**Kick-off: begging plush kitten**

Our customer is a toy brand that sells online to parents of children from three years up. It wants a motorized plush kitten that sits up, begs with its two forelegs in turn, licks with its tongue and makes kitten sounds. It answers a treat held to its mouth, a pat and a hand that comes near. The treat comes in the box.

What we need:

- 50,000 a year, at no more than 9 euros each ex works.
- Kitten and treat go in a carton 230 mm wide, 310 mm deep and 300 mm high inside. They must still work after the parcel has been dropped from 1 m.
- At most 600 g with cells and treat. It should feel soft when hugged.
- A 4.5 V supply, as our voice electronics take, from household cells. One set should give two hours of movement. A child must not get at the cells without a tool.
- Paws that travel at least 20 mm and a tongue that travels at least 6 mm, at one to three strokes a second. The drive must not drown the voice.
- The treat must be noticed while the tongue is out as well as in.
- Anything a child can grip holds a 70 N pull for 10 s. No filling may come out.
- The customer's returns come mostly from forced limbs and cells put in backwards. Neither may ruin the toy.

It is used indoors and dry.

We have a sewing hall with cloth cutting, forming and embroidery, plastics moulding, printing and spraying, welding, and hand assembly lines. Suppliers nearby do pressings, turned parts, die castings, springs, circuit boards, motors, foam and packaging.

## Design

**What the child does to it**

Moving the limbs is light work. I estimate 25 N mm at each shoulder, to lift a stuffed foreleg and twist the cloth round it, and 1 to 2 N at the tongue. The hard cases are a held paw, a forced foreleg, a 70 N pull on tongue, eye, nose or foreleg, and a reversed cell. These size the mechanism.

**Hard core, soft outside**

A motor unit loose in the filling would be cheap, but it could shift when the parcel drops and the paws would lose their pivots. I use rigid shells under the fibre instead: a torso and a skull, each split down the middle. At belly height the shell front is about 13 mm behind the fur. A 30 mm square neck keys the head to the torso, and its flange keeps the head from being pulled off.

The carton decides the tail. Straight back, its 166 mm would make the kitten about 336 mm deep. It bends 54 degrees to the left, which brings the depth to about 280 mm.

**One gearbox, used twice**

One motor could drive both motions, but the tongue shaft lies 55 mm above the shoulders, beyond the neck. That asks for a belt through the neck, and for a reversing gear if the kitten is to beg without licking. Two identical gearboxes need only one set of moulds, and the cost aim settles it. It also settles size 130 brushed motors and plain greased bearings in the mouldings.

The motor runs at about 7,300 rpm under load. A belt from a 6 mm to an 18 mm pulley, then 10:40 and 10:50 teeth, give 3 × 4 × 5 = 60:1, so 122 rpm or two strokes a second. Spur teeth on the motor shaft would be more compact, but would whine at full motor speed. The rubber belt keeps that stage quiet.

At 65% efficiency the output is 0.6 × 60 × 0.65 = 23 N mm running. The shoulders ask for 25 × (3/11 + 3/17) = 11 N mm at the crank, before friction. The tongue asks for at most 2 N × 4 mm = 8 N mm.

**When a paw is held**

Relying on the fuse alone would let the motor stall against the gears at 2.7 × 60 × 0.65 = 105 N mm. The last wheel therefore drives through six ramped dogs under a spring, which click over at about 50 N mm. The tooth force is then 50 / 12.5 = 4 N on a 2.4 mm face. An E-clip on the clutch hub takes the spring's thrust, so none reaches the case. On cells run down to 3.3 V the drive still gives about 58 N mm, so the clutch should slip before the motor stalls, though only just: it may need 55. A softer spring would widen that.

**Forelegs that beg and give way**

One shaft carries a crank at each end, half a turn apart, so the paws alternate. Each pin, at 3 mm throw, runs in the slot of a nylon rocker 14 mm from its pivot. That gives ±12.4 degrees and, at 64 mm radius, about 27 mm of paw travel. The cranks set the travel, so no end switches are needed. At mid-stroke a held paw feels at most about 50 × 17/3 / 64 = 4.4 N.

At dead centre the clutch cannot help, since a forced leg pushes straight through the shaft. Two posts in each torso shell catch the rocker 0.2 degrees past its stroke. That is 0.05 mm at the pin, which has 0.1 mm of play on each side. The arm lever is hard TPU, not nylon: I expect it to fold at about 1 N m, before the rocker's 7 mm square or a post breaks.

**A tongue that licks**

A plain slide would only poke. The nylon tongue lever rides on a crank pin of 4 mm throw and slides on pegs 25 mm ahead of it. The tip moves 8 mm and rocks 9 degrees each way, so it follows a loop. The TPE tongue is moulded through two windows in the lever's tang. A 70 N pull shears about 49 mm² of it, at 1.4 MPa.

**Cells, sensors and wires**

Three cells give 4.5 V. C cells would add about 125 g to a toy that already comes to about 510 g, and break the mass limit. AAA cells would last about an hour at the 0.5 A that two motors draw. AA cells, at roughly 1.3 Ah usable, should last over two, but only 1.3 / 0.75 = 1.7 hours if the speaker sounds throughout.

They lie low in the seat, behind a door with a captive screw. Guards beside the plus contacts stand about 0.75 mm proud: a cell's pip passes them and the flat end of a reversed cell does not. A MOSFET on the board backs them up if the whole set is reversed, but cannot see a single reversed cell.

A reed switch under the mouth finds a magnet welded into the treat. A foil behind the belly feels a hand, and a spring switch feels pats. Supply, motors, speaker and sensors have different plugs. Both motors sit in fixed shells, so no wire crosses a moving joint.

**How the pieces are made**

At 50,000 a year the plastic pieces are injection moulded. Shells, gearbox halves and battery box are ABS with walls of about 1.5 mm and draft. Pulleys, clutch gears and cranks are acetal; the middle gears, clutch discs, rockers and washers are nylon. Shell windows lean 3 degrees, so that the mould halves can shut on each other. Pulleys, clutch discs, rockers, the tongue lever and the ridged stems of eyes and nose need slides.

Contacts are stamped from brass strip and springs are coiled. Output shafts are sawn from 3 mm hexagon bar, whose flats carry the torque. Most plush panels are stretched over pads and trimmed with 5 mm seam allowances; the flat seat is die-cut. Motors, belts, pins, clips, screws, switch, speaker, sensors, connectors and magnet are bought.

**Building and opening it**

Gearboxes, battery box, board and mouth are built first. They go into the left shells, the leads are plugged in, and the right shells close over them. The cranks are parked at the end of their stroke so that the pins find the slots. The bare mechanism is tested before any fur goes on. Then the seat is clamped under the battery box, filling and skin are added, and the forelegs are closed round the arm levers last. The user changes cells through the door; any other repair means opening seams.

**Check against the brief**

- Carton: met, about 205 × 280 × 269 mm in 230 × 310 × 300, with room for the 110 mm treat.
- Mass: met on estimate. I carry 450 g; a tally of the pieces comes nearer 510 g with the treat, of 600 allowed. To be weighed.
- Supply of 4.5 V and a tool for the door: met.
- Two hours of movement: missed if the voice never pauses. The voice chip must keep it to 60% of the time; then to be tested.
- Travel and pace: met, with 27 mm at the paws (20 asked), 8 mm at the tongue (6) and two strokes a second (one to three).
- Drive noise, softness and parcel drops: to be tested.
- Treat, pat and near hand noticed: missed for some ways of holding the treat, otherwise to be tested. For the treat, with the tongue right out I expect 1.9 mT at a switch that closes at 1.5, which is a thin margin. A treat on edge, or wrong end first, goes unnoticed. It needs a magnet in each end, a second switch set upright, and both switches more sensitive; none of this is in the model yet.
- 70 N pull: to be tested. The nylon eye washers should hold about 120 N for 10 s but only about 60 N for ever. At full reach the tongue lever is still 0.5 mm short of the wall that stops it, so the crank pin takes the pull first. That gap must close, or pin and shaft be worked out for 70 N. The treat's weld must hold too, as a loose magnet can be swallowed.
- Filling kept in: to be tested with the pull. Every seam is sewn, and a knit cup closes each armhole.
- Forced limbs: to be tested. The TPU lever should fold first, but the posts catch the rocker only 0.05 mm before the crank pin would, and moulding scatter may use that up; the rocker's slot then has to be wider.
- Reversed cells: to be tested with several makes of cell. A pip 1 mm high passes the guards by only about 0.25 mm.
- 9 euros: not costed. The shared gearbox, plain bearings, brushed motors and moulded gears serve it.

design.py (build123d, millimetres) builds the pieces and their assembly, and ends with product, the parts list, where each made piece names the folder of its shop programs. Part 1 of 3:

FILE: design.py
"""Begging plush kitten: two forelegs that flap in turn and a tongue that licks, under a sewn and filled skin."""

import math
from bisect import bisect
from functools import cache
from itertools import accumulate

from build123d import *


# ---- Skin. The kitten faces -y and its left side is +x. ----
PLUSH = 1
SEAM, SEAM_T = 5, 0.5  # along every seam both panels turn in by this allowance; the stitches squeeze the two, face to face, each to this thickness
# At the shells' neck lugs and floor, under the eyes, and where a seam runs out flat, the allowances lie back against their panels and are not drawn
CHEST_LUGS, NECK_LUGS, FLOOR_BACK = ((-8, 8), (-37, 37), (166, 176)), ((-8, 8), (-37, 37), (185, 196)), ((-43, 43), (45, 76), (1, 7))
BROW, THROAT, CROTCH = ((-9, 9), (-30, -18), (257, 270)), ((-50, 50), (-40, -9), (169, 193)), ((-33, 33), (-34, -28), (5, 13))
KNEE, WAIST = ((39, 58), (-52, -28), (74, 112)), ((-45, 45), (-34, -28), (105, 115))
WHISKER_PAD, TEMPLE = ((22, 35), (-48, -29), (203, 233)), ((0, 50), (-30, -18), (245, 270))
SEAT_Z = 3.3  # underside of the seat panel
HEM_Z = SEAT_Z + PLUSH
NECK_Z, BELLY_SEAM_Y, FACE_SEAM_Y, ANKLE_Y = 188, -31, -22, -68  # seams under the pile
GUSSET = ((-47, 47), (BELLY_SEAM_Y, -4), (HEM_Z, 19))  # the panel where the belly turns under to the seat
GUSSET_HEM_Y = -18  # its allowance ends before the torso's floor
# z, half width, front, back, y of the widest line, fullness of front and back, depth of the armpits
FIGURE = [
    (0, 51, -17, 66, 20, 3.4, 2.7, 0), (6, 57, -28, 70, 15, 3.2, 2.7, 0), (16, 63, -47, 71, 7, 2.7, 2.4, 0),
    (34, 65, -54, 70, 3, 2.5, 2.3, 0), (57, 64, -57, 69, 0, 2.5, 2.15, 0), (82, 62, -57, 62, -3, 2.6, 2.2, 0),
    (100, 60, -54, 56, -2, 2.8, 2.2, 0.02), (114, 55, -48, 50, 4, 3, 2.1, 0.36), (128, 49, -43, 46, 9, 2.8, 2, 0.58),
    (142, 45, -40, 43, 10, 2.6, 2, 0.73), (162, 43, -39, 40, 9, 2.6, 2, 0.75), (176, 43, -39, 38, 2, 2.6, 2, 0.38),
    (188, 46, -39, 37, -10, 2.5, 1.9, 0), (200, 54, -41, 39, -19, 2.9, 1.8, 0), (214, 60, -42, 42, -20, 3.1, 1.7, 0),
    (230, 58, -40, 43, -19, 3, 1.7, 0), (246, 50, -36, 38, -15, 2.7, 1.8, 0), (258, 41, -29, 30, -9, 2.5, 2, 0),
    (265, 29, -20, 21, -5, 2.3, 2, 0), (268, 14, -10, 9, -3, 2, 2, 0), (268.6, 3, -5, 0, -2.5, 2, 2, 0),
]
ARMPIT_X = (16, 34)  # the chest falls away to the armpit between these
# whisker pad, bridge of the nose and chin: x, z, half width, half height, how far forward
PUFFS = [(14, 220, 21, 19, 10.5), (0, 232, 18, 27, 11.5), (0, 205, 24, 17, 8)]
# left halves of the white panels and of the mouth: x, z
BELLY = [(26, -2), (25, 25), (28, 50), (35, 70), (42, 81), (45, 91), (44, 100), (41, 108)]
BLAZE = [(30, 185), (24, 194), (23, 202), (28, 210), (31.5, 220), (28, 228), (19, 233), (15.8, 240), (13.5, 248), (9.5, 256), (4, 262), (1, 268)]
MOUTH = [(0, 205), (6, 206), (9, 210), (8, 215), (4, 219.5), (0, 222.5)]
# hind leg from rump to toes: y, inner x, outer x, bottom, top, z of the widest line
LEG = [
    (36, 42, 48, 30, 38, 34), (30, 33, 60, 10, 58, 34), (14, 29, 71, -1, 76, 36), (-10, 27, 76, -4, 86, 38), (-29, 27, 77, -4, 86, 38),
    (-44, 28.5, 76, -3, 78, 32), (-55, 30.5, 74, -1, 59, 24), (-62, 32, 72, 0.5, 41, 19), (-68, 33, 70, 1.5, 33, 17), (-75, 30, 73, 0.5, 34, 17),
    (-85, 29, 74, 0, 35, 17), (-95, 30, 73, 0.5, 33, 17), (-102, 34, 69, 3, 29, 17), (-106, 42, 61, 9, 23, 17), (-107, 49, 54, 15, 19, 17),
]
LEG_FULLNESS, FOLD_R, FOOT_X, FOOT_SEAM_Z = 2.3, 2, 51.5, 17
TOE_X, TOE_DEPTH, TOE_FROM_Y, TOE_TO_Y, THREAD_D = 7.5, 1.5, -82, -96, 1  # grooves that the toe stitches draw in
TOE_STITCH_Y, TOE_STITCH, SOLE_PAD = -88, (-20, 80), (3, 10, -37)  # degrees over the toes; the embroidered pad under each stitch: half width, half height and place in degrees
# foreleg: it lies in a plane that leans in at the top; points are (backward, up) from the shoulder
SHOULDER_Y, SHOULDER_Z = -16, 154
ARM_PLANE_X, ARM_LEAN = 34.5, 16.5
PAW_AT, PAW_R, PALM_SLOPE, PALM_SEAM = (-57, 31), 21.5, 4, 10
WRIST_SLOPE, WRIST_DROP = 55, 11
# ribs of the sleeve: upper point, lower point, depth toward the chest, depth outward
SLEEVE = [
    (12, 2, 13, -4, 2.4, 3), (9.5, 7.5, 12, -9, 3.1, 9.5), (5, 11.5, 9.5, -15, 3.4, 14.5), (-1, 13, 6, -20, 3.8, 17.5), (-8, 12, 0, -26, 6, 19),
    (-13, 8, -14, -37, 11, 19), (-16, 6, -30, -41, 16, 19), (-19, 7, -45, -30, 20, 20), (-23, 12, -57, -12, 21, 20),
]
# A cup of stretch knit shuts each armhole: its brim is sewn to the body and its top to the sleeve, and it twists as the foreleg flaps
ARMHOLE_D, ARMHOLE_X, ARMHOLE_BRIM, PIVOT_HOLE = 20, 31, 30, 15
ARMHOLE_TAPER, ARMHOLE_TILT = 31, (0, 12, -18)
PAD_T = 0.6  # the embroidered pads are appliques
TOE_PAD = (4.8, 8.4)
TOE_PADS = [(-22, 3, 6), (-8.5, 19, 6), (8.5, 19, -6), (22, 3, -6)]  # degrees across, up and about themselves
PALM_PAD = [(0, -4.9), (2.2, -4.1), (4.6, -4.7), (6.5, -2), (5.5, 2), (3, 3.2), (0, 5.4)]
PALM_PAD_DROP, PALM_TWIST = 15, 11
PAW_STITCH = (31, 47)  # degrees up from the palm's middle, above the gap between the two inner toe pads
# tail: distance from the root, radius; it leaves straight back and bends to the left
TAIL = [(-10, 14, 14), (30, 14, 14), (65, 14, 14), (105, 13, 13), (145, 11.5, 11.5), (159, 10.5, 10.5), (164, 8, 8), (166.5, 2.5, 2.5)]
TAIL_ROOT, TAIL_BEND_R, TAIL_SWING, TAIL_DROOP = (0, 62, 46), 24, 54, 5.5
# ear: a cupped triangle; its outline is (outward, up) from its middle
EAR_AT, EAR_TURN, EAR_CUP, EAR_T, EAR_RIM = (53, 9, 250), 22, 36, 2, 1.6
EAR, EAR_TIP_R = [(-25, 12), (-4, 17.5), (18, 18), (16.5, -8), (3, -30), (-18, -20)], 7
EAR_FOLD_R = 2.2  # its root is turned back and sewn flat on the crown

# ---- Face ----
# the lock washers clamp the fur flat: place, degrees outward and upward, radius of the flat and of its blend
EYE_SEAT, NOSE_SEAT = ((23, -35.5, 238.5), 18, 18, 7, 15), ((0, -49.5, 237), 0, 26, 4.5, 11)
EYE_D, PUPIL_D, EYE_H, IRIS_H, IRIS_FLOOR = 15.4, 12.2, 4.2, 2, 0.9
NOSE_W, NOSE_TALL, NOSE_H, NOSTRIL, NOSE_GROOVE = 12.5, 9, 3.2, (3.7, -1.7, 1.5), 0.35
# The stems are ridged, so that the washer latches on thin or thick fur; it squeezes a felt patch onto the knit
STEM_D, RIDGE_D, RIDGE_PITCH, RIDGES, STEM_TIP = 4, 4.8, 0.9, 3, 0.9
EYE_WASHER_D, NOSE_WASHER_D, PATCH_T, PATCH_SQUEEZE, SPIKES, SPIKE = 15.5, 12, 1, 0.2, 8, (1.2, 0.25)
LOCK_T, LOCK_H, LOCK_MOUTH_D, FINGER_T, FINGER_GAP = 1.4, 4.6, 5.2, 0.75, 1
WASHER_DEPTH = PLUSH + PATCH_T - PATCH_SQUEEZE
RIDGE_ZS = [-WASHER_DEPTH - LOCK_H - (k - RIDGES // 2) * RIDGE_PITCH for k in range(RIDGES)]
STEM_L = STEM_TIP - RIDGE_ZS[-1]
# The muzzle is sewn to a ring round the mouth, and the ring's collar is cemented over the liner. Sizes outward from the mouth's outline
LIP_W, LIP_T, LIP_COLLAR, LIP_BACK_Y, LIP_HOLES, LIP_HOLE_AT, LIP_HOLE_D = 5.5, 1.2, 2.5, -44, 14, 3.8, 1.2
# tongue, along its lever from the crank pin: distance, half width, half thickness, droop, fullness
TONGUE = [(26.5, 6.5, 1.7, 0, 6), (30, 6.5, 1.7, 0, 5), (33, 6.4, 1.6, 0.1, 3.6), (37, 6.4, 1.3, 0.7, 2.6), (41, 6, 1.2, 1.6, 2.4), (44, 3.8, 1, 2.4, 2.2), (45, 1.4, 0.6, 2.7, 2)]

# ---- Under the fur ----
WALL, DRAFT, PIN_DRAFT, PLAY = 1.6, 1, 0.6, 0.2
SLOPE = math.tan(math.radians(DRAFT))
CORNER_R = WALL / 2  # inside corners between walls; outside they have one wall more
SHUT_OFF = 3  # degrees that the edges of the shells' windows lean, where cavity and core shut on each other
SCREW_D, PILOT_D, CLEAR_D, BOSS_D, HEAD_ROOM_D = 2.6, 2.1, 2.9, 6, 5.6  # 2.6 mm screws for plastics
SMALL_PILOT_D, SMALL_CLEAR_D, SMALL_BOSS_D = 1.8, 2.4, 4.6  # 2.2 mm screws
PRESS, RUNNING = 0.08, 0.15  # interference of press fits, and play of the gearbox bearings
SCREW_L, CASE_SCREW_L, PIN_SCREW_L, PIN_SCREW_HEAD_D, LEVER_SCREW_HEAD_D = 8, 16, 6.5, 7, 12
SMALL_SCREW_D, SWITCH_SCREW_L = 2.2, 5.5
HEAD_RISE = 0.83  # height of a tapping screw's head, in diameters

# Gearbox, the same for forelegs and tongue: belt 3:1, then 10:40 and 10:50, all greased. Output at the origin, axes along z
MODULE, SHIFT, BACKLASH = 0.5, 0.3, 0.1  # the backlash comes off the wheels
PINION_TEETH, MIDDLE_TEETH, CLUTCH_TEETH = 10, 40, 50
BELT_D, MOTOR_PULLEY_D, PULLEY_D, BELT_SPAN, BELT_Z, PULLEY_W, PULLEY_LIP = 1.2, 6, 18, 21, 5.8, 3, 0.8
PULLEY_BEARING, MOTOR_BEARING = -50, -128  # directions from each axle to the next
MIDDLE_AT = Vector(MODULE * (CLUTCH_TEETH + PINION_TEETH) / 2, 0)
PULLEY_AT = MIDDLE_AT + Vector(MODULE * (MIDDLE_TEETH + PINION_TEETH) / 2, 0).rotate(Axis.Z, PULLEY_BEARING)
MOTOR_AT = PULLEY_AT + Vector(BELT_SPAN, 0).rotate(Axis.Z, MOTOR_BEARING)
RATIO = PULLEY_D / MOTOR_PULLEY_D * MIDDLE_TEETH / PINION_TEETH * CLUTCH_TEETH / PINION_TEETH
CASE_CORNERS, CASE_R, CASE_ROOM, CASE_WALL = [(0, 0), (10.3, -23), (20.5, -9.7), (14, -2.4)], 15.4, 8, 1.5
CASE_H = CASE_ROOM + CASE_WALL
CASE_SCREWS, CASE_MOUNTS = [(15, 14), (28, -25)], [(29, 4), (-9, -18)]
AXLE_D, AXLE_L, AXLE_Z, AXLE_BOSS_D, AXLE_PRESS, AXLE_PLAY = 2, 20, -8.2, 4.4, 0.03, 0.05  # pressed to the bottom of the case; each stands 4 or more into the cover
AXLE_ROOM_Z = AXLE_Z + AXLE_L + 0.6  # room for the longest pin
WHEEL_W, CLUTCH_Z, MIDDLE_Z, MIDDLE_PINION_Z, PULLEY_PINION_Z = 2.4, -2.8, 1.4, -3.4, 0.8  # undersides
PULLEY_Z = BELT_Z - PULLEY_W / 2
HEX_AF, HEX_L, JOURNAL_D, JOURNAL_END, JOURNAL_BOSS_D, THRUST_D = 3, 28, 6.2, 10, 9.6, 8.2
THRUST_Z, HEX_SEAT_END, HEX_PRESS = CASE_ROOM - PLAY, 3, 0.05  # the flats carry the torque, and each hub is shut in endwise
DISC_D, DISC_T, DOGS, DOG_R, DOG_W, DOG_H, DOG_ANGLE = 15, 1.8, 6, (4, 7), 2.4, 0.6, 40
CLIP_GROOVE_D, CLIP_D, CLIP_T, THRUST_WASHER = 5, 11, 0.7, (6.4, 12, 1.6)  # E-clip DIN 6799 5 on an M6 nylon washer
THRUST_WASHER_Z = THRUST_Z - CLIP_T - THRUST_WASHER[2]
# 6.5 N with the dogs lifted; they ride on their outer ends, so the greased clutch (friction 0.1 to 0.15) clicks over at 49 to 55 N mm
CLUTCH_SPRING = dict(wire=0.6, outer=8, active_coils=3, free_length=11.3)
CLUTCH_SPRING_L = THRUST_WASHER_Z - CLUTCH_Z - WHEEL_W
CRANK_Z, CRANK_T, CRANK_FLOOR = JOURNAL_END + 0.3, 4.6, 0.9
MOTOR_Z, MOTOR_POSTS, MOTOR_POST_R, MOTOR_POST_D = -1.4, (-20, 160), 7.6, 3
CRADLE_CORNER, CRADLE_R = 1, 0.6  # the corners and the foot of the motor's cradle are rounded, clear of can and end cap
MOTOR_RPM, CRADLE_PLAY = 7300, 0.3  # the 6 V winding on 4.5 V, under its load of 0.6 N mm
# size 130 motor
MOTOR_D, MOTOR_FLATS, MOTOR_L, MOTOR_CAP, MOTOR_TABS, MOTOR_TAB_X = 20.1, 15.1, 25, 5, 3, 6.6
MOTOR_SHAFT_D, MOTOR_SHAFT_L, MOTOR_BOSS_D, MOTOR_BOSS_H = 2, 9, 6.1, 1.6

# Shoulders: each crank pin runs in the slot of a rocker
ARM_THROW, ROCKER_SPAN, ROCKER_BEARING, ARM_CRANK_ANGLE, ARM_BOX_TURN = 3, 14, -45, 40, 9
ARM_SHAFT_AT = Vector(SHOULDER_Y, SHOULDER_Z) + Vector(ROCKER_SPAN, 0).rotate(Axis.Z, ROCKER_BEARING)
ARM_SWING = math.degrees(math.asin(ARM_THROW / ROCKER_SPAN))
ARM_CRANK_D, CRANK_PIN_D, CRANK_PIN_L = 11, 4, 3.2
ROCKER_X, ROCKER_T, ROCKER_W, ROCKER_HUB_D, PIVOT_D, PIVOT_CORE_D, SQUARE = CRANK_Z + CRANK_T + 0.3, 2.5, 8.5, 12, 10, 6, 7
PIVOT_BOSS_D, SLOT_SPARE, SLOT_LEAD = 13.6, 0.6, 0.5
PIVOT_CLIP, PIVOT_CLIP_X, PIVOT_CORE_END = (7, 14, 0.9), 32.9, 30  # E-clip DIN 6799 7: it keeps the rocker in its shell
PIVOT_BOSS_END = PIVOT_CLIP_X - PLAY
# A forced rocker lands on a post of the shell before the crank pin's play is used up. The lever then folds, at 1 N m; its square bears 1.4 and a post 1.9
STOP_D, STOP_BORE, STOP_R, STOP_ANGLE = 7, 4, 17, ARM_SWING + 0.2
FENCE_Y, FENCE_Z, FENCE_T = 5.3, (130, 162), 1.2  # it keeps the wires for the head off crank and rocker
LEVER_X, LEVER_H, LEVER_WEB, LEVER_W, LEVER_RIB, LEVER_HUB_D, LEVER_PAW_D = 35, 6, 2, 7.5, 1.5, 15, 16
LEVER_ELBOW, LEVER_PAW = (-27, -14), (-55, 27)

# Tongue: its lever rides on a crank pin and slides between the rails of the mouth liner
TONGUE_SHAFT_AT, TONGUE_BOX_X, TONGUE_BOX_TURN = Vector(-11, 209), 11, 90
TONGUE_THROW, TONGUE_REACH, TONGUE_CRANK_ANGLE = 4, 25, 120
TONGUE_PIN_D, TONGUE_EYE_D, TONGUE_BAR, TONGUE_RISE = 5, 8, 3, 3.1
TONGUE_WEB_FROM, KEEPER_POST, KEEPER_GAP, SHAFT_STOP, SHAFT_FLOAT = 8.5, (9.6, 6.6), 0.6, (7, 1.2), 0.3
# The tongue is moulded over the lever's tang and through its two windows: a pull of 70 N shears 50 mm2 of it, at 1.4 MPa
TANG, TANG_WINDOW, TANG_WINDOWS_AT, RISER_T = (8.4, 8, 1.2), (5.2, 2.4), (28.3, 31.9), 2
PADDLE, PADDLE_HALF, PEG_D, PEG_END = (20.5, TONGUE[0][0]), 7.3, 2.6, 9.1
LINER_BACK_Y, LINER_WALL_Y, LINER_HALF, LINER_Z, LINER_WALL, LINER_EAR = -31, -42, 11, (199.5, 226), 1.3, (13, 1.5, 16)
TONGUE_WINDOW = (14.2, 6.2, 212)  # width, height, z

# Inner shells, split at x = 0: z, half width, front, back, y of the widest line, fullness of front and back
TORSO = [
    (-2, 40, -13, 63, 25, 4, 4), (10, 44, -22, 65, 23, 3.6, 3.6), (30, 48, -39, 57, 10, 2.8, 2.8), (60, 49, -44, 49, 2, 2.5, 2.4),
    (85, 47, -43, 46, 1, 2.5, 2.3), (105, 42, -39, 42, 4, 2.2, 2.3), (118, 37, -35, 38, 8, 1.9, 2.4), (130, 34, -33, 36, 8, 1.8, 2.5),
    (142, 29, -32, 35, 5, 2.2, 2.6), (156, 26, -30, 32, 2, 2.6, 2.6), (172, 25, -28, 29, 0, 2.6, 2.6), (188, 24, -24, 24, 0, 2.8, 2.8),
]
SKULL = [
    (177, 25, -24, 22, -2, 3, 2.8), (186, 31, -28, 26, -3, 3, 2.7), (198, 38, -32, 31, -5, 3.4, 2.6), (212, 42, -33, 34, -6, 3.6, 2.6),
    (226, 41, -32, 34, -6, 3.6, 2.6), (240, 36, -27, 30, -3, 3, 2.5), (251, 27, -19, 21, -1, 2.6, 2.4), (257, 14, -10, 11, 0, 2.2, 2.2), (258.5, 3, -2.5, 2.5, 0, 2, 2),
]
COLLAR_Z, NECK_HALF_Y, NECK_HALF_X, NECK_FLANGE = 182, 15, 15, 2.5
TORSO_LUGS = [(-1, 38), (-1, 100), (-1, 172), (1, 38), (1, 100), (1, 170)]  # front or back, z
SKULL_LUGS = [(-1, 189), (-1, 249), (1, 192), (1, 249)]
LUG_D, LUG_OUT, LUG_L, LUG_T, SPIGOT_D, SPIGOT_L = 6.6, 3.2, 7, 2.8, 4.2, 1.2
# Room round each lug's spigot: the torso's middle pair locates its halves, and the far pairs have room for their shrinkage
LOCATING, CLEARING = 0.15, 0.45
SPIGOT_ROOMS = {"torso": [CLEARING, LOCATING, CLEARING] * 2, "skull": [LOCATING] * len(SKULL_LUGS)}
WELL_D = 8.8
SNOUT_Y, SNOUT_WALL = -35, 3.5
SNOUT_Z = (LINER_Z[0] - SNOUT_WALL, LINER_Z[1] + SNOUT_WALL)

# Board, speaker and sensors
BOARD_AT, BOARD_X, BOARD_SIZE, BOARD_R, BOARD_T, BOARD_HOLES = Vector(2, 68), 32, (45, 35), 2, 1.6, [(-19, 0), (19, 0)]
SPEAKER_AT, SPEAKER_X, SPEAKER_SEAT_D, GRILLE_D, GRILLE_PITCH = Vector(2, 66), 41, 31.5, 3, 4.8
SHAKE_AT, SHAKE_X, SHAKE_D, SHAKE_L = Vector(35, 38), 20, 4.6, 12
FOIL_X, FOIL_Z, FOIL_T = (2, 24), (62, 92), 0.2
REED, REED_Z = (14, 3, 2.5), 203.2
# 28 mm loudspeaker
SPEAKER_D, SPEAKER_H, SPEAKER_RIM, SPEAKER_RIM_H, SPEAKER_TRAY, SPEAKER_FLOOR, SPEAKER_CUP, SPEAKER_VENT = 28, 5, 2, 0.6, 2.6, 22, 13.5, 2.2
POWER_WIRE_D, SIGNAL_WIRE_D = 1.1, 0.8  # 26 and 30 AWG
# Sockets on the board, by what they serve: place and kind. Supply, motors, speaker and sensors each have their own kind, and sockets of one kind have one pin-out
SOCKETS = {"supply": ((-11, -13.5), "XH 2"), "speaker": ((-3.5, -13.5), "ZH 2"), "pat": ((4, -13.5), "ZH 3"), "foil": ((12, -13.5), "ZH 3"),
           "treat": ((-9, 13.5), "ZH 3"), "tongue": ((0, 13.5), "PH 2"), "arms": ((9, 13.5), "PH 2")}
# JST series and ways: socket, plug, from the first pin to the last
CONNECTORS = {"XH 2": ((7.4, 5.75, 7), (5.7, 4.1, 8.6), 2.5), "PH 2": ((5.9, 4.5, 6), (4.6, 3.2, 6.8), 2),
              "ZH 2": ((4.5, 3.5, 4.5), (3.4, 2.4, 4.4), 1.5), "ZH 3": ((6, 3.5, 4.5), (4.9, 2.4, 4.4), 3)}
SOCKET_FLOOR, PLUG_KEY = 1.2, 1.6

# Battery box in the seat, for three AA cells (IEC LR6) that lie along x
BOX_Y, BOX, BOX_WING = 25, (59.6, 68), (66, 50)
WING_RIB_Y, WING_RIB = 22, (1.2, 8)  # ribs of the shells over the wings: they back the box while it is screwed
# The seat's window is a cross: its corners run on under the box, where the frame's screws pass through them, and its sides hang on the frame's pins
SEAT_WINDOW, SEAT_NOTCH, SEAT_WINDOW_R, SEAT_HOLE = (BOX[0] + 1, 50.4), (21, BOX[1] + 1), 2, 3
SEAT_PIN_X, SEAT_PIN_YS, SEAT_PIN_D, SEAT_PIN_L = 36.5, (-18, -6, 6, 18), 2.6, 2.4
BAY, BAY_H, CELL_D, CELL_L, CELL_PITCH, CELL_Z = (56.6, 46), 15.2, 14.3, 50.3, 15.2, 7.8
CONTACT_T, CONTACT_W, CONTACT_H, CONTACT_R, TAG_W, TAG_L, TAG_HOLE = 0.5, 9, 13, 0.8, 4, 5.5, 1.5
TAG_BEND_R, TAG_FOLD = 0.5, 60  # the tags are folded over the roof of the box
CONTACT_X, CONTACT_PAD = 27.5, 1.2  # face of the contacts, and the pads behind them
# Guards lap over the free edges of the plus contacts: a cell's pip (IEC LR6) passes them, and the flat end of a reversed cell lands on them
GUARD_SPAN, GUARD_T, GUARD_PLAY, GUARD_Z = (4, 6), 0.7, 0.05, 5.5  # from the cell's axis; lip; behind the lip; lower end
CELL_SPRING = dict(wire=0.6, outer=7.6, active_coils=3, free_length=9)
CELL_SPRING_L = 2 * CONTACT_X - CELL_L
FRAME, FRAME_SCREWS, DOOR, DOOR_T, DOOR_TAB, DOOR_TAB_X, DOOR_SCREW_Y = (80, 80), (22, 29.8), (59, 49), 1.8, (8, 2.2, 1.1), 12, 28.6
FRAME_R, FRAME_SCREW_SEAT = 15, 1
NIP, BEAD_X, BEAD = 0.45, 33, (1.2, 56, 0.35)  # the torso's floor squeezes the seat panel so far, and beads bite where its draft lets go
DOOR_SCREW_D, DOOR_SCREW_L, DOOR_EAR, INSERT_D, INSERT_L, KEEPER_D, KEEPER_T = 2.5, 6, (14, 16), 3.5, 4, 5, 0.5
INSERT_Z, INSERT_HOLE, INSERT_BOSS_D = KEEPER_T, INSERT_D - PRESS, 9  # the door bears on the insert, through its keeper; the knurl stands 0.2 over INSERT_D all round and is not drawn
# panel slide switch
SWITCH_PIN_L = 3
SWITCH_Y, SWITCH_Z, SWITCH, SWITCH_EARS, SWITCH_EAR_T, SWITCH_KNOB, SWITCH_TRAVEL = -28.6, 5.2, (10.5, 5.6, 5), 15, 0.5, (3, 3, 8), 3

# Treat stick, which comes in the box. Its magnet (NdFeB N42) closes the reed switch (1.5 mT) from beyond the outstretched tongue
TREAT, TREAT_R, TREAT_WALL, TREAT_AT, TREAT_TURN = (110, 20, 9), 7, 1.3, (-45, 125), 120
MAGNET_D, MAGNET_L, MAGNET_X, CRADLE_RIB = 6, 15, 48, 1
TREAT_PEG, TREAT_PEG_AT, TREAT_BOSS_D = (2, 1.5), (38, 5), 4


# ---- Sculpted bodies ----
def eased(rows, step):
    """Rows at even steps, on curves that pass through the given ones and never overshoot them."""
    steps = [math.hypot(b[0] - a[0], max(abs(v - u) for u, v in zip(a[1:4], b[1:4]))) for a, b in zip(rows, rows[1:])]
    rates = [[(v - u) / h for u, v in zip(a, b)] for a, b, h in zip(rows, rows[1:], steps)]
    slopes = [rates[0], *([2 * p * q / (p + q) if p * q > 0 else 0 for p, q in zip(a, b)] for a, b in zip(rates, rates[1:])), rates[-1]]
    run, count, out = [0, *accumulate(steps)], round(sum(steps) / step), []
    for i in range(count + 1):
        k = min(bisect(run, run[-1] * i / count), len(steps)) - 1
        t, h = (run[-1] * i / count - run[k]) / steps[k], steps[k]
        out.append([(1 + 2 * t) * (1 - t) ** 2 * a + t * (1 - t) ** 2 * h * p + t * t * (3 - 2 * t) * b + t * t * (t - 1) * h * q
                    for a, b, p, q in zip(rows[k], rows[k + 1], slopes[k], slopes[k + 1])])
    return out


def oval(a0, a1, b0, b1, mid, full0=2, full1=2):
    """A fine closed outline (a, b), widest from a0 to a1 at b = mid; fullness 2 is an ellipse, 3 a rounded square."""
    points = []
    for k in range(241):
        c, s = -math.cos(math.tau * k / 240), -math.sin(math.tau * k / 240)
        reach, full = (b0, full0) if s < 0 else (b1, full1)
        r = (abs(c) ** full + abs(s) ** full) ** (-1 / full)
        points.append(((a0 + a1) / 2 + (a1 - a0) / 2 * r * c, mid + (reach - mid) * r * abs(s)))
    return points


def spaced(points, count, crowd=0.0, start=0):
    """A ring of so many points along such an outline; crowd packs them closer on its first half."""
    run = [0, *accumulate(math.dist(a, b) * (1 + crowd * math.sin(math.tau * (k + 0.5) / 240)) for k, (a, b) in enumerate(zip(points, points[1:])))]
    ring = []
    for k in range(count):
        s = (run[60] + run[-1] * (k + start - count // 4) / count) % run[-1]
        i = min(bisect(run, s), 240) - 1
        ring.append(Vector(points[i]) + (Vector(points[i + 1]) - Vector(points[i])) * ((s - run[i]) / (run[i + 1] - run[i])))
    return ring


def centre(ring):
    return sum(ring, Vector()) / len(ring)


def facing(ring):
    return sum((a.cross(b) for a, b in zip(ring, ring[1:] + ring[:1])), Vector()).normalized()


def pad(rings, inset=0.0, fanned=False):
    """The smooth solid lofted through these rings, drawn in by inset all over; fanned rings turn round a bend."""
    inset *= math.copysign(1, facing(rings[1]).dot(centre(rings[2]) - centre(rings[0])))
    grid, last = [], len(rings) - 1
    for i, ring in enumerate(rings):
        before, after = rings[max(i - 1, 0)], rings[min(i + 1, last)]
        points = [p - (ring[(j + 1) % len(ring)] - ring[j - 1]).cross(after[j] - before[j]).normalized() * inset for j, p in enumerate(ring)]
        if i in (0, last):
            middle, axis = centre(points), facing(ring)
            points = [p - axis * (p - middle).dot(axis) for p in points]
        grid.append(points)
    if fanned:
        side = Face.make_surface_from_array_of_points([ring + ring[:1] for ring in grid], tol=0.02, min_deg=3)
        return Solid(Shell([side, *(Face(Wire([edge])) for edge in side.edges() if edge.is_closed)]))
    return Solid.make_loft([Wire([Edge.make_spline(ring, periodic=True, parameters=list(range(len(ring) + 1)))]) for ring in grid])


def ramp(value, low, high):
    t = min(max((value - low) / (high - low), 0), 1)
    return t * t * (3 - 2 * t)


def zone(x=(-300, 300), y=(-300, 300), z=(-300, 300)):
    """The box between these limits."""
    return Solid.make_box(x[1] - x[0], y[1] - y[0], z[1] - z[0], Plane((x[0], y[0], z[0])))


def figure_outline(z, half, front, back, mid, full, back_full, pit):
    points = []
    for x, y in oval(-half, half, front, back, mid, full, back_full):
        if y < mid:
            swell = [rise * max(1 - ((x - px) / wide) ** 2 - ((z - pz) / high) ** 2, 0) ** 1.5 for at, pz, wide, high, rise in PUFFS for px in {at, -at}]
            y = mid + (y - mid) * (1 - pit * ramp(abs(x), *ARMPIT_X)) - sum(s ** 2.5 for s in swell) ** 0.4
            for (px, py, pz), turn, tilt, flat, blend in (EYE_SEAT, NOSE_SEAT):
                level = py + (abs(x) - px) * math.tan(math.radians(turn)) + (z - pz) * math.tan(math.radians(tilt)) / math.cos(math.radians(turn))
                y += (level - y) * ramp(math.hypot(abs(x) - px, z - pz), blend, flat)
        points.append((x, y, z))
    return points


def leg_outline(y, inner, outer, bottom, top, mid):
    points = []
    for x, z in oval(inner, outer, bottom, top, mid, LEG_FULLNESS, LEG_FULLNESS):
        drawn = TOE_DEPTH * ramp(y, TOE_FROM_Y, TOE_TO_Y) * math.exp(-((abs(x - FOOT_X) - TOE_X) / 3.5) ** 2)
        points.append((x, y, z - drawn * (z - mid) / FOOT_SEAM_Z * 1.5))
    return points


@cache
def trunk(inset=0):
    return pad([spaced(figure_outline(*row), 64, 0.3) for row in eased(FIGURE, 5) if row[0] < NECK_Z + 8], inset)


@cache
def head(inset=0):
    return pad([spaced(figure_outline(*row), 64, 0.6) for row in eased(FIGURE, 3.6) if row[0] > NECK_Z - 12], inset)


@cache
def haunch(inset=0):
    return pad([spaced(leg_outline(*row), 32, start=3) for row in eased(LEG, 5) if row[0] > ANKLE_Y - 7], inset)


@cache
def rump(inset=0):
    """The trunk with its left haunch."""
    return trunk(inset).fuse(haunch(inset))


@cache
def lap(inset=0):
    """The front of that, with the fold between belly and haunch rounded."""
    if inset > PLUSH:
        return rump(inset)
    body = (rump(inset) & zone((10, 100), (ANKLE_Y - 3, BELLY_SEAM_Y + 3), (HEM_Z - 1.3, NECK_Z - 50))).solid()
    fold = body.edges() - body.faces().filter_by(GeomType.PLANE).edges()
    return body.fillet(FOLD_R + inset, [edge for edge in fold if edge.bounding_box().min.Y > ANKLE_Y])


@cache
def foot(inset=0):
    """A hind foot, its middle at x = 0."""
    return pad([[p - Vector(FOOT_X, 0, 0) for p in spaced(leg_outline(*row), 36, start=4)] for row in eased(LEG, 3) if row[0] < ANKLE_Y + 6], inset)


WRIST = Pos(PAW_AT) * Rot(0, 0, 90 - WRIST_SLOPE) * Pos(0, -WRIST_DROP, 0)  # the wrist seam; the paw lies toward +y
PALM = Pos(PAW_AT) * Rot(0, 0, -PALM_SLOPE) * Rot(0, -90, 0)  # the middle of the paw; the palm faces +z


@cache
def sleeve(inset=0):
    """The left foreleg in its own plane, +z outward. Deeper than the cloth it is drawn in rib by rib, and starts behind the thin shoulder."""
    r = math.sqrt(PAW_R ** 2 - WRIST_DROP ** 2)
    cuff = [(*tuple((WRIST * Pos(r, past)).position)[:2], *tuple((WRIST * Pos(-r, past)).position)[:2], r, r) for past in (0, 5)]
    deep = inset if inset > PLUSH else 0
    rings = [spaced([(ax + (bx - ax) * t, ay + (by - ay) * t, z) for t, z in oval(edge, 1 - edge, -max(inward - deep, 1.5), outward - deep, 0)], 32, start=2)
             for ax, ay, bx, by, inward, outward in eased(SLEEVE[3 if deep else 0:] + cuff, 3.5) for edge in [deep / math.hypot(bx - ax, by - ay)]]
    return pad(rings, inset - deep, fanned=True)


@cache
def tail(inset=0):
    """The tail in its own plane, leaving the rump along +y."""
    rings = []
    for s, wide, high in eased(TAIL, 4):
        turn = min(max(math.degrees(s / TAIL_BEND_R), 0), TAIL_SWING)
        at = Pos(TAIL_BEND_R, 0) * Rot(0, 0, -turn) * Pos(-TAIL_BEND_R, s - math.radians(turn) * TAIL_BEND_R)
        rings.append([(at * Pos(p)).position for p in spaced([(x, 0, z) for x, z in oval(-wide, wide, -high, high, 0)], 24, start=2)])
    return pad(rings, inset, fanned=True)


def ball(r, at=Location()):
    return Solid.make_sphere(r).rotate(Axis.Y, 90).rotate(Axis.X, 90).transform_shape(Matrix(at.wrapped.Transformation()))


TAIL_PLANE = Pos(TAIL_ROOT) * Rot(0, TAIL_DROOP, 0)
SIDEWAYS = Location(Plane.YZ)  # x, y, z of a piece along the product's y, z, x


def ear_plane(side):
    return Pos(side * EAR_AT[0], *EAR_AT[1:]) * Rot(0, 0, side * EAR_TURN) * Location(Plane.XZ)


def on_face(seat, side=1):
    """The seat of an eye or of the nose, its z axis pointing out of the face."""
    (x, y, z), turn, tilt, *_ = seat
    return Pos(side * x, y, z) * Rot(0, 0, side * turn) * Rot(90 - tilt, 0, 0)


def both_sides(half):
    return [*half, *((-x, y) for x, y in reversed(half) if x)]


def mirrored_outline(half):
    """A smooth outline through the left half of its points, from the bottom to the top."""
    with BuildSketch() as outline:
        with BuildLine():
            mirror(Spline(half, tangents=((1, 0), (-1, 0))), Plane.YZ)
        make_face()
    return outline.sketch


def mouth_outline(grow=0.0):
    corners = [Vector(p) for p in both_sides(MOUTH)]
    normals = [(corners[k + 1] - corners[k - 1]).cross(Vector(0, 0, 1)).normalized() for k in range(len(MOUTH))]
    return mirrored_outline([p + n * grow for p, n in zip(corners, normals)])


def white_front(edge, top, grow=0.0):
    """What lies in front of the body between a white panel's two edges, or that much wider."""
    ways = [Vector(edge[min(k + 1, len(edge) - 1)]) - Vector(edge[max(k - 1, 0)]) for k in range(len(edge))]
    edge = [(max(p.X, 0.3), p.Y) for p in (Vector(at) + way.cross(Vector(0, 0, 1)).normalized() * grow for at, way in zip(edge, ways))]
    with BuildPart() as front:
        with BuildSketch(Plane.XZ):
            with BuildLine():
                seam = Spline(edge)
                mirror(seam, Plane.YZ)
                Line(edge[0], (-edge[0][0], edge[0][1]))
                Polyline(edge[-1], (edge[-1][0], top), (-edge[-1][0], top), (-edge[-1][0], edge[-1][1]))
            make_face()
        extrude(amount=100)
    return front.part


def other_side(piece, about=Plane.YZ):
    with BuildPart() as mirrored:
        add(piece.mirror(about))
    return mirrored.part


# ---- Fur panels. Each is the cloth of a body within a field; the field, drawn in by the allowance's thickness, is where fibre lies. ----
def panel(body, field):
    """The cloth of that body within its seams, with the allowances turned in."""
    with BuildPart() as fur:
        add(body(0))
        add(field(0), mode=Mode.INTERSECT)
        add(body(PLUSH) & field(SEAM_T), mode=Mode.SUBTRACT)
        add(body(SEAM), mode=Mode.SUBTRACT)
    return fur.part


def between(inset, x=(-300, 300), y=(-300, 300), z=(-300, 300)):
    """The box between these seams, drawn in by inset."""
    return zone(*((low + inset, high - inset) for low, high in (x, y, z)))


def laid_back(field, inset, *rooms):
    """That field; where it is drawn in, with the rooms in which no allowance stands."""
    return field.fuse(*rooms) if inset else field


def behind_eye(side):
    return peg(EYE_WASHER_D + 2, 3, -2 * SEAM, draft=0).moved(on_face(EYE_SEAT, side))


def at_shoulder(d, x0, x1):
    """A round room about the left shoulder's axis."""
    return peg(d, x0, x1, (SHOULDER_Y, SHOULDER_Z), 0).moved(SIDEWAYS)


def belly_field(inset):
    return laid_back(between(inset, y=(-100, BELLY_SEAM_Y), z=(HEM_Z, NECK_Z)) & white_front(BELLY, 300, -inset), inset, *(zone(*room) for room in (CHEST_LUGS, THROAT, WAIST, CROTCH)))


def make_belly():
    return panel(trunk, belly_field)


def crotch(inset=0):
    """The trunk with both haunches."""
    return rump(inset).fuse(haunch(inset).mirror(Plane.YZ))


def gusset_field(inset):
    return laid_back(between(inset, *GUSSET), inset, zone(y=(GUSSET_HEM_Y, 0)))


def make_gusset():
    return panel(crotch, gusset_field)


def shin_field(inset):
    return laid_back(between(inset, (0, 100), (ANKLE_Y, BELLY_SEAM_Y), (HEM_Z, NECK_Z)) - white_front(BELLY, 300, inset), inset, zone(*KNEE), zone(*CROTCH))


@cache
def make_left_shin():
    return panel(lap, shin_field)


def make_right_shin():
    return other_side(make_left_shin())


def side_field(inset):
    return laid_back(between(inset, (0, 100), (BELLY_SEAM_Y, 100), (HEM_Z, NECK_Z)) - between(-inset, *GUSSET), inset, *(zone(*room) for room in (CHEST_LUGS, NECK_LUGS, FLOOR_BACK, THROAT)))


@cache
def make_left_side():
    with BuildPart() as side:
        add(panel(rump, side_field))
        add(at_shoulder(PIVOT_HOLE, 0, 100), mode=Mode.SUBTRACT)
    return side.part


def make_right_side():
    return other_side(make_left_side())


def armhole_cup(side, inset):
    """What stands between the body and that foreleg's sleeve, drawn for the left."""
    arm = shoulder(side) * (SIDEWAYS * Pos(SHOULDER)).inverse() * arm_plane(1)
    cone = peg(ARMHOLE_D - 2 * inset + ARMHOLE_D * math.tan(math.radians(ARMHOLE_TAPER)), -ARMHOLE_D / 2, ARMHOLE_D / 2, draft=ARMHOLE_TAPER)
    cone = cone.moved(Pos(ARMHOLE_X, SHOULDER_Y, SHOULDER_Z) * Rot(ARMHOLE_TILT) * SIDEWAYS)
    return (cone & zone(z=(-50, -inset / 2)).moved(arm)) - sleeve(-inset).moved(arm)


def armhole(side):
    with BuildPart() as cup:
        add(trunk(-PLUSH) & at_shoulder(ARMHOLE_BRIM, 10, 50))
        add(armhole_cup(side, 0))
        add(trunk(), mode=Mode.SUBTRACT)
        add(armhole_cup(side, PLUSH), mode=Mode.SUBTRACT)
        add(at_shoulder(PIVOT_HOLE, 0, 100), mode=Mode.SUBTRACT)
    return cup.part


def make_left_armhole():
    return armhole(1)


def make_right_armhole():
    return other_side(armhole(-1))


@cache
def seat_outline():
    """The left half of the hem, from the middle of the front to the middle of the back."""
    hem = (rump() & zone((0, 100), (ANKLE_Y, 100), (HEM_Z, HEM_Z + 5))).faces().sort_by(Axis.Z)[0].outer_wire()
    edge = Wire([e for e in hem.edges() if e.center().X > 0.1])
    points = [edge.position_at(k / 70) for k in range(71)]
    return [(round(p.X, 1), round(p.Y, 1)) for p in points[::1 if points[0].Y < points[-1].Y else -1]]


FRAME_HOLES = [(i * FRAME_SCREWS[0], j * FRAME_SCREWS[1]) for i in (1, -1) for j in (1, -1)]
SEAT_PINS = [(side * SEAT_PIN_X, y) for side in (1, -1) for y in SEAT_PIN_YS]


def seat_window():
    """The corners of the cross-shaped window for the battery box."""
    (a, b), (c, d) = ((w / 2, h / 2) for w, h in (SEAT_WINDOW, SEAT_NOTCH))
    return both_sides([(c, BOX_Y - d), (c, BOX_Y - b), (a, BOX_Y - b), (a, BOX_Y + b), (c, BOX_Y + b), (c, BOX_Y + d)])


def make_seat():
    with BuildSketch() as window:
        Polygon(*seat_window(), align=None)
        fillet(window.vertices(), SEAT_WINDOW_R)
    with BuildPart() as seat:
        with BuildSketch():
            Polygon(*both_sides(seat_outline()), align=None)
            add(window.sketch, mode=Mode.SUBTRACT)
            with Locations(*((x, BOX_Y + y) for x, y in FRAME_HOLES + SEAT_PINS)):
                Circle(SEAT_HOLE / 2, mode=Mode.SUBTRACT)
        extrude(amount=PLUSH)
    return seat.part


def stem_hole(seat):
    return peg(STEM_D, 2, -2 - PLUSH, draft=0).moved(on_face(seat))


def muzzle_field(inset):
    return laid_back(between(inset, y=(-100, FACE_SEAM_Y), z=(NECK_Z, 300)) & white_front(BLAZE, 300, -inset), inset, zone(*NECK_LUGS), zone(*BROW), behind_eye(1), behind_eye(-1))


def make_muzzle():
    with BuildPart() as muzzle:
        add(panel(head, muzzle_field))
        with BuildSketch(Plane.XZ):
            add(mouth_outline(0.3))
        extrude(amount=100, mode=Mode.SUBTRACT)
        add(stem_hole(NOSE_SEAT), mode=Mode.SUBTRACT)
    return muzzle.part


def cheek_field(inset):
    return laid_back(between(inset, (0, 100), (-100, FACE_SEAM_Y), (NECK_Z, 300)) - white_front(BLAZE, 300, inset), inset, behind_eye(1), zone(*WHISKER_PAD), zone(*TEMPLE))


@cache
def make_left_cheek():
    with BuildPart() as cheek:
        add(panel(head, cheek_field))
        add(stem_hole(EYE_SEAT), mode=Mode.SUBTRACT)
    return cheek.part


def make_right_cheek():
    return other_side(make_left_cheek())


def crown_field(inset):
    return laid_back(between(inset, (0, 100), (FACE_SEAM_Y, 100), (NECK_Z, 300)), inset, zone(*NECK_LUGS))


@cache
def make_left_crown():
    return panel(head, crown_field)


def make_right_crown():
    return other_side(make_left_crown())


def ear_cup(depth=0.0):
    """The ball that the ear's hollow follows, or one that much larger."""
    return ball(EAR_CUP + depth, Pos(0, 0, EAR_CUP))


def behind_ear(inset=0):
    return head(inset).moved(ear_plane(1).inverse())


@cache
def ear_root():
    """The ear's hollow and the head, with the fold between them rounded."""
    room = zone((-32, 24), (-36, 24), (-2 * SEAM, EAR_CUP / 2))
    body = (ear_cup() & room).fuse(behind_ear() & room).solid()
    return body.fillet(EAR_FOLD_R, body.faces().filter_by(GeomType.SPHERE).edges().filter_by(GeomType.BSPLINE))


def ear_layer(front, back, rim):
    with BuildPart() as layer:
        with BuildSketch(Plane.XY.offset(1 - SEAM)) as outline:
            Polygon(*EAR[::-1], align=None)
            fillet(outline.vertices(), EAR_TIP_R)
            if rim:
                offset(amount=-rim)
        extrude(amount=EAR_CUP / 2)
        add(back, mode=Mode.INTERSECT)
        add(front, mode=Mode.SUBTRACT)
    return layer.part


@cache
def make_left_ear():
    return ear_layer(ear_root(), ear_cup(EAR_T).fuse(behind_ear(-EAR_T)), 0)


def make_right_ear():
    return other_side(make_left_ear())


@cache
def make_left_ear_lining():
    return ear_layer([ear_cup(-PLUSH), behind_ear()], ear_cup(), EAR_RIM)


def make_right_ear_lining():
    return other_side(make_left_ear_lining())


def sleeve_field(inset, z, hub_room):
    return laid_back(between(inset, y=(-300, 0), z=z).moved(WRIST), inset, peg(hub_room, -2 * SEAM, SEAM, draft=0))


def outer_sleeve_field(inset):
    return sleeve_field(inset, (0, 50), LEVER_HUB_D + 2)


def inner_sleeve_field(inset):
    return sleeve_field(inset, (-50, 0), ARMHOLE_BRIM)


@cache
def make_left_outer_sleeve():
    return panel(sleeve, outer_sleeve_field)


@cache
def make_left_inner_sleeve():
    with BuildPart() as half:
        add(panel(sleeve, inner_sleeve_field))
        add(at_shoulder(PIVOT_HOLE, 0, 100).moved(arm_plane(1).inverse()), mode=Mode.SUBTRACT)
    return half.part


def make_right_outer_sleeve():
    return other_side(make_left_outer_sleeve(), Plane.XY)


def make_right_inner_sleeve():
    return other_side(make_left_inner_sleeve(), Plane.XY)


def paw(inset=0):
    return ball(PAW_R - inset, Pos(PAW_AT))


def paw_field(inset):
    return between(inset, y=(0, 100), z=(0, 100)).moved(WRIST) - zone(z=(PALM_SEAM - inset, 100)).moved(PALM)


@cache
def make_left_paw_side():
    """The left half of either forepaw, from the wrist to the palm."""
    return panel(paw, paw_field)


def make_right_paw_side():
    return other_side(make_left_paw_side(), Plane.XY)


def palm_ball(inset=0):
    return Solid.make_sphere(PAW_R - inset)


def palm_field(inset):
    return between(inset, z=(PALM_SEAM, 100))


def make_palm():
    with BuildPart() as palm:
        add(panel(palm_ball, palm_field))
        fold = palm.edges().filter_by(GeomType.CIRCLE).filter_by(lambda edge: edge.is_closed).sort_by(SortBy.RADIUS)[-2:]
        for edge, r in zip(fold, (SEAM_T - 0.05, PLUSH)):
            fillet(palm.edges().sort_by_distance(edge @ 0.3)[0], r)
    return palm.part


def paw_pad(outline):
    with BuildPart() as patch:
        extrude(outline, 2 * PAW_R, dir=(0, 0, 1))
        add(ball(PAW_R + PAD_T), mode=Mode.INTERSECT)
        add(ball(PAW_R), mode=Mode.SUBTRACT)
    return patch.part


def make_toe_pad():
    with BuildSketch() as outline:
        Ellipse(TOE_PAD[0] / 2, TOE_PAD[1] / 2)
    return paw_pad(outline.sketch)


def make_palm_pad():
    return paw_pad(mirrored_outline(PALM_PAD))


def upper_field(inset):
    return between(inset, y=(-200, ANKLE_Y), z=(FOOT_SEAM_Z, 100))


def sole_field(inset):
    return between(inset, y=(-200, ANKLE_Y), z=(-10, FOOT_SEAM_Z))


def make_foot_upper():
    return panel(foot, upper_field)


def make_foot_sole():
    return panel(foot, sole_field)


def tail_field(inset, z):
    return between(inset, (-50, 200), (-6, 200), z) - trunk(-inset).moved(TAIL_PLANE.inverse())


def tail_upper_field(inset):
    return tail_field(inset, (0, 30))


def tail_under_field(inset):
    return tail_field(inset, (-30, 0))


def make_tail_upper():
    return panel(tail, tail_upper_field)


def make_tail_under():
    return panel(tail, tail_under_field)


# ---- Features that the mouldings share ----
def peg(d, z0, z1, at=(0, 0), draft=DRAFT):
    """A round feature, d across at z0, that narrows with the draft toward z1 (a negative draft widens it)."""
    way, length = math.copysign(1, z1 - z0), abs(z1 - z0)
    base = Plane((*tuple(at)[:2], z0), x_dir=(0.6, 0.8, 0), z_dir=(0, 0, way))
    if not draft:
        return Solid.make_cylinder(d / 2, length, base)
    return Solid.make_cone(d / 2, d / 2 - length * math.tan(math.radians(draft)), length, base)

def rail(x, y, z0, z1, draft=DRAFT):
    """A square feature between these limits at z0 that narrows with the draft toward z1."""
    lean = abs(z1 - z0) * math.tan(math.radians(draft))
    ends = [Wire.make_polygon([(x[0] + k, y[0] + k, z), (x[1] - k, y[0] + k, z), (x[1] - k, y[1] - k, z), (x[0] + k, y[1] - k, z)]) for z, k in ((z0, 0), (z1, lean))]
    return Solid.make_loft(ends, ruled=True)


def tub(x, y, z0, z1, radius, draft=DRAFT):
    """Such a feature with every edge rounded but those at z0."""
    body = rail(x, y, z0, z1, draft)
    return body.fillet(radius, body.edges() - edges_at(body, z0))


def edges_at(body, z):
    """The edges of a body that lie at that height."""
    return body.edges().filter_by(lambda edge: all(abs((edge @ t).Z - z) < 1e-4 for t in (0, 0.5, 1)))


def about(middle, size):
    return middle - size / 2, middle + size / 2


def annulus(bore, d, height):
    with BuildPart() as body:
        with BuildSketch():
            Circle(d / 2)
            Circle(bore / 2, mode=Mode.SUBTRACT)
        extrude(amount=height)
    return body.part


def hex_bore(z0, z1):
    """The press seat on a hexagon shaft, a flat toward +x."""
    with BuildPart() as bore:
        with BuildSketch(Plane.XY.offset(z0)):
            RegularPolygon((HEX_AF - HEX_PRESS) / 2, 6, major_radius=False, rotation=30)
        extrude(amount=z1 - z0)
        add(peg(HEX_AF + 0.6, z0, z0 + math.copysign(0.3, z1 - z0), draft=45))
    return bore.part


def teeth(count, shift, thinned=0.0):
    """An involute gear outline of 20 degrees, one tooth on +x."""
    pitch, pressure = MODULE * count / 2, math.radians(20)
    base, root, tip = pitch * math.cos(pressure), pitch - MODULE * (1.25 - shift), pitch + MODULE * (1 + shift)

    def flank(r, middle, side):
        roll = math.acos(min(base / r, 1))
        half = (math.pi / 2 + 2 * shift * math.tan(pressure) - thinned / MODULE) / count + math.tan(pressure) - pressure - math.tan(roll) + roll
        return r * math.cos(middle + side * half), r * math.sin(middle + side * half)

    start = max(base, root)
    with BuildSketch() as outline:
        with BuildLine():
            for k in range(count):
                middle = math.tau * k / count
                for side in (-1, 1):
                    ThreePointArc(*(flank(r, middle, side) for r in (start, (start + tip) / 2, tip)))
                    if root < base:
                        Line(flank(root, middle, side), flank(base, middle, side))
                Line(flank(tip, middle, -1), flank(tip, middle, 1))
                Line(flank(root, middle, 1), flank(root, middle + math.tau / count, -1))
        make_face()
    return outline.sketch


# ---- Eyes, nose and mouth ----
def stem(top):
    """A stem with ridges for the lock washer; the last one is its point."""
    with BuildPart() as ridged:
        with BuildSketch(Plane.XZ):
            steps = [(r, z) for z in RIDGE_ZS for r in (STEM_D / 2, RIDGE_D / 2)]
            Polygon((0, top), (STEM_D / 2, top), *steps, (STEM_D / 2 - 0.2, -STEM_L), (0, -STEM_L), align=None)
        revolve(axis=Axis.Z)
    return ridged.part


def make_eye():
    with BuildPart() as eye:
        with BuildSketch(Plane.XZ):
            with BuildLine():
                r, shoulder = PUPIL_D / 2, IRIS_FLOOR + 0.9
                Polyline((0, EYE_H), (0, IRIS_FLOOR), (r, IRIS_FLOOR), (r, shoulder))
                TangentArc((0, EYE_H), (r, shoulder), tangent=(1, 0))
            make_face()
        revolve(axis=Axis.Z)
        add(stem(IRIS_FLOOR))
    return eye.part


def make_iris():
    with BuildPart() as iris:
        Cylinder(EYE_D / 2, IRIS_H, align=(Align.CENTER, Align.CENTER, Align.MIN))
        fillet(iris.edges().group_by(Axis.Z)[-1], 0.8)
        add(peg(PUPIL_D + 0.1, IRIS_FLOOR, IRIS_H, draft=0), mode=Mode.SUBTRACT)
        add(peg(RIDGE_D + 0.1, 0, IRIS_FLOOR, draft=0), mode=Mode.SUBTRACT)
    return iris.part


def make_nose():
    with BuildPart() as nose:
        with BuildSketch() as outline:
            w, h = NOSE_W / 2, NOSE_TALL / 2
            Polygon((0, -h - 1), (w + 0.8, h * 0.35), (w * 0.7, h), (-w * 0.7, h), (-w - 0.8, h * 0.35), align=None)
            fillet(outline.vertices(), 2.2)
        extrude(amount=NOSE_H)
        fillet(nose.edges().group_by(Axis.Z)[-1], 2)
        with Locations(*((side * NOSTRIL[0], NOSTRIL[1], NOSE_H + 0.1) for side in (1, -1))):
            Sphere(NOSTRIL[2], mode=Mode.SUBTRACT)
        with BuildSketch(Plane.XZ):  # the groove down to the lip
            with Locations((0, NOSE_H)):
                Rectangle(NOSE_GROOVE * 2 ** 0.5, NOSE_GROOVE * 2 ** 0.5, rotation=45)
        extrude(amount=NOSE_TALL, mode=Mode.SUBTRACT)
        add(stem(0))
    return nose.part


def lock_washer(d):
    """A spiked disc with four hooked fingers, which ratchet over the stem's ridges."""
    mouth, grip, knee = LOCK_MOUTH_D / 2, STEM_D / 2 + 0.02, RIDGE_D / 2 + 0.04
    with BuildPart() as washer:
        with BuildSketch(Plane.XZ):
            Polygon((mouth, 0), (knee, RIDGE_PITCH - LOCK_H), (grip, -LOCK_H), (knee + FINGER_T - 0.1, -LOCK_H), (mouth + FINGER_T, -LOCK_T), (d / 2, -LOCK_T), (d / 2, 0), align=None)
        revolve(axis=Axis.Z)
        with Locations(Rot(0, 0, 45), Rot(0, 0, 135)):
            add(rail(about(0, d), about(0, FINGER_GAP + 0.1), -LOCK_H, -LOCK_T), mode=Mode.SUBTRACT)
        with PolarLocations(d / 2 - SPIKE[0], SPIKES):
            add(peg(SPIKE[0], 0, SPIKE[1], draft=60))
    return washer.part


def make_lock_washer():
    return lock_washer(EYE_WASHER_D)


def make_nose_washer():
    return lock_washer(NOSE_WASHER_D)


def make_eye_patch():
    return annulus(STEM_D, EYE_WASHER_D, PATCH_T)


def make_nose_patch():
    return annulus(STEM_D, NOSE_WASHER_D, PATCH_T)


UPRIGHT = Location(Plane.XZ)  # x, y, z of a piece along the product's x, z, -y


def mouth_tube(grow, z0, z1, lean):
    with BuildPart() as tube:
        for z, more in ((z0, grow), (z1, grow + lean)):
            with BuildSketch(Plane.XY.offset(z)):
                add(mouth_outline(more))
        loft()
    return tube.part


def make_mouth_liner():
    """The inside of the mouth; behind it, the rails that guide the tongue lever, and two ears for the head shells."""
    back, wall, lips, guide_z = -LINER_BACK_Y, -LINER_WALL_Y, 60, TONGUE_SHAFT_AT.Y
    corner = LINER_WALL / 2
    with BuildPart() as mouth:
        with BuildSketch(Plane.XY.offset(wall + LINER_WALL)):
            add(mouth_outline(-0.1))
        extrude(amount=lips - wall - LINER_WALL, taper=-DRAFT)
        fillet(edges_at(mouth.part, wall + LINER_WALL), corner)
    with BuildPart() as liner:
        add(mouth_tube(LINER_WALL, wall - corner, lips, -0.2))
        add(head(PLUSH).moved(UPRIGHT.inverse()), mode=Mode.INTERSECT)
        add(tub(about(0, 2 * LINER_HALF), LINER_Z, back, wall + LINER_WALL, corner + LINER_WALL))
        add(rail(about(0, 2 * LINER_EAR[0]), about(sum(LINER_Z) / 2, LINER_EAR[2]), back, back + LINER_EAR[1], 0))
        add(mouth.part, mode=Mode.SUBTRACT)
        add(tub(about(0, 2 * (LINER_HALF - LINER_WALL)), (LINER_Z[0] + LINER_WALL, LINER_Z[1] - LINER_WALL), back, wall, corner), mode=Mode.SUBTRACT)
        for side in (1, -1):
            for level in (1, -1):
                y = guide_z + level * (PEG_D / 2 + 0.1 + LINER_WALL / 2)
                add(rail(about(side * (PADDLE_HALF + PLAY + 1.3), 2.6), about(y, LINER_WALL), wall, back, PIN_DRAFT))
        add(rail(about(0, TONGUE_WINDOW[0]), about(TONGUE_WINDOW[2], TONGUE_WINDOW[1]), wall - 1, wall + LINER_WALL + corner, 0), mode=Mode.SUBTRACT)
    return liner.part


def make_lip_ring():
    """A flange behind the muzzle, with holes for the stitches, on a collar that fits over the liner."""
    back, lips, face = -LIP_BACK_Y, 60, UPRIGHT.inverse()
    with BuildPart() as ring:
        add(mouth_tube(LIP_W, back - SEAM, lips, -0.3))
        add(head(PLUSH).moved(face), mode=Mode.INTERSECT)
        add(head(PLUSH + LIP_T).moved(face) - mouth_tube(LIP_COLLAR, back, lips, 0.25), mode=Mode.SUBTRACT)
        add(mouth_tube(LINER_WALL + 0.1, back - SEAM, lips, -0.25), mode=Mode.SUBTRACT)
        seam = mouth_outline(LIP_HOLE_AT).wire()
        add([peg(LIP_HOLE_D, back - SEAM, lips, seam @ ((k + 0.5) / LIP_HOLES), 0) for k in range(LIP_HOLES)], mode=Mode.SUBTRACT)
    return ring.part


def tongue_line():
    """Distance and height of the tongue's widest line."""
    return [(s, TONGUE_RISE - droop) for s, _, _, droop, _ in eased(TONGUE, 1.2)]


def tang(back=0.0):
    """The ladder-shaped end of the lever, inside the tongue."""
    with BuildPart() as ladder:
        with BuildSketch(Plane.XY.offset(TONGUE_RISE)) as outline:
            with Locations((0, back - PADDLE[1])):
                Rectangle(TANG[0], TANG[1] + back, align=(Align.CENTER, Align.MAX))
            fillet(outline.vertices().group_by(Axis.Y)[0], 1.5)
            with Locations(*((0, -s) for s in TANG_WINDOWS_AT)):
                RectangleRounded(*TANG_WINDOW, 0.6, mode=Mode.SUBTRACT)
        extrude(amount=TANG[2] / 2, both=True)
    return ladder.part


def make_tongue():
    """Like its lever, it runs along -y from the crank pin."""
    rings = [spaced([(x, -s, z + t) for x, t in oval(-wide, wide, -thick, thick, 0, full, full)], 32, start=4)
             for (s, z), (_, wide, thick, _, full) in zip(tongue_line(), eased(TONGUE, 1.2))]
    with BuildPart() as tongue:
        add(pad(rings))
        add(tang(1), mode=Mode.SUBTRACT)
    return tongue.part


TONGUE_BAR_X = TONGUE_BOX_X - CRANK_Z - CRANK_T - PLAY - TONGUE_BAR / 2


def make_tongue_lever():
    """A bar from the eye on the crank pin to a paddle with two guide pegs and the tongue's tang. When the tongue is pulled, the paddle lands on the liner's wall."""
    half = TONGUE_BAR / 2
    with BuildPart() as lever:
        add(zone(about(TONGUE_BAR_X, TONGUE_BAR), (-PADDLE[0], 0), (-half, half)))
        add(zone(about(0, 2 * PADDLE_HALF), (-PADDLE[1], -PADDLE[0]), (-half, half)))
        with BuildSketch():  # a web from the bar to the paddle's middle
            Polygon((TONGUE_BAR_X + half, -TONGUE_WEB_FROM), (TONGUE_BAR_X + half, -PADDLE[0]), (0, -PADDLE[0]), align=None)
        extrude(amount=half, both=True)
        with BuildSketch(Plane.YZ.offset(TONGUE_BAR_X - half)):
            Circle(TONGUE_EYE_D / 2)
        extrude(amount=TONGUE_BAR)
        with BuildSketch(Plane.YZ):
            with Locations((-TONGUE_REACH, 0)):
                Circle(PEG_D / 2)
        extrude(amount=PEG_END, both=True)
        add(zone(about(0, 2 * PADDLE_HALF), (-PADDLE[1], RISER_T - PADDLE[1]), (half, TONGUE_RISE + TONGUE[0][2] + 0.4)))  # the tongue's mould shuts on this riser
        add(tang())
        with BuildSketch(Plane.YZ):
            Circle((TONGUE_PIN_D + PLAY) / 2)
        extrude(amount=-10, mode=Mode.SUBTRACT)
    return lever.part


# ---- Gearbox ----
def case_body(inset, depth):
    with BuildPart() as body:
        for z in (0, depth):
            with BuildSketch(Plane.XY.offset(z)):
                Polygon(*CASE_CORNERS, align=None)
                offset(amount=CASE_R - inset - abs(z) * SLOPE)
        loft(ruled=True)
        fillet(edges_at(body.part, depth), CORNER_R + CASE_WALL - inset)
    return body.part


def case_half(outside, way, axle_seats, holes):
    """One half of the gearbox, open at z = 0, with its output bearing and the seats of the two axles."""
    with BuildPart() as half:
        add(outside)
        add(case_body(CASE_WALL, way * CASE_ROOM), mode=Mode.SUBTRACT)
        for at, hole in holes:
            add(peg(BOSS_D, 0, way * CASE_H, at, PIN_DRAFT))
            add(peg(hole - 0.1, 0, way * CASE_H, at, -PIN_DRAFT), mode=Mode.SUBTRACT)
        add(peg(JOURNAL_BOSS_D, way * CASE_H, way * JOURNAL_END))
        add(peg(JOURNAL_D + RUNNING, 0, way * JOURNAL_END, draft=0), mode=Mode.SUBTRACT)
        for at, seat in zip((MIDDLE_AT, PULLEY_AT), axle_seats):
            add(peg(AXLE_BOSS_D, seat, way * CASE_ROOM, at, -DRAFT))
            if way > 0:
                add(peg(AXLE_BOSS_D + 0.2, CASE_H, AXLE_ROOM_Z + 1.2, at))
            bore, end = (AXLE_D + AXLE_PLAY, AXLE_ROOM_Z) if way > 0 else (AXLE_D - AXLE_PRESS, AXLE_Z)
            add(peg(bore, end, seat, at, 0), mode=Mode.SUBTRACT)
            add(peg(AXLE_D + 0.7, seat, seat + way * 0.4, at, 45), mode=Mode.SUBTRACT)
    return half.part
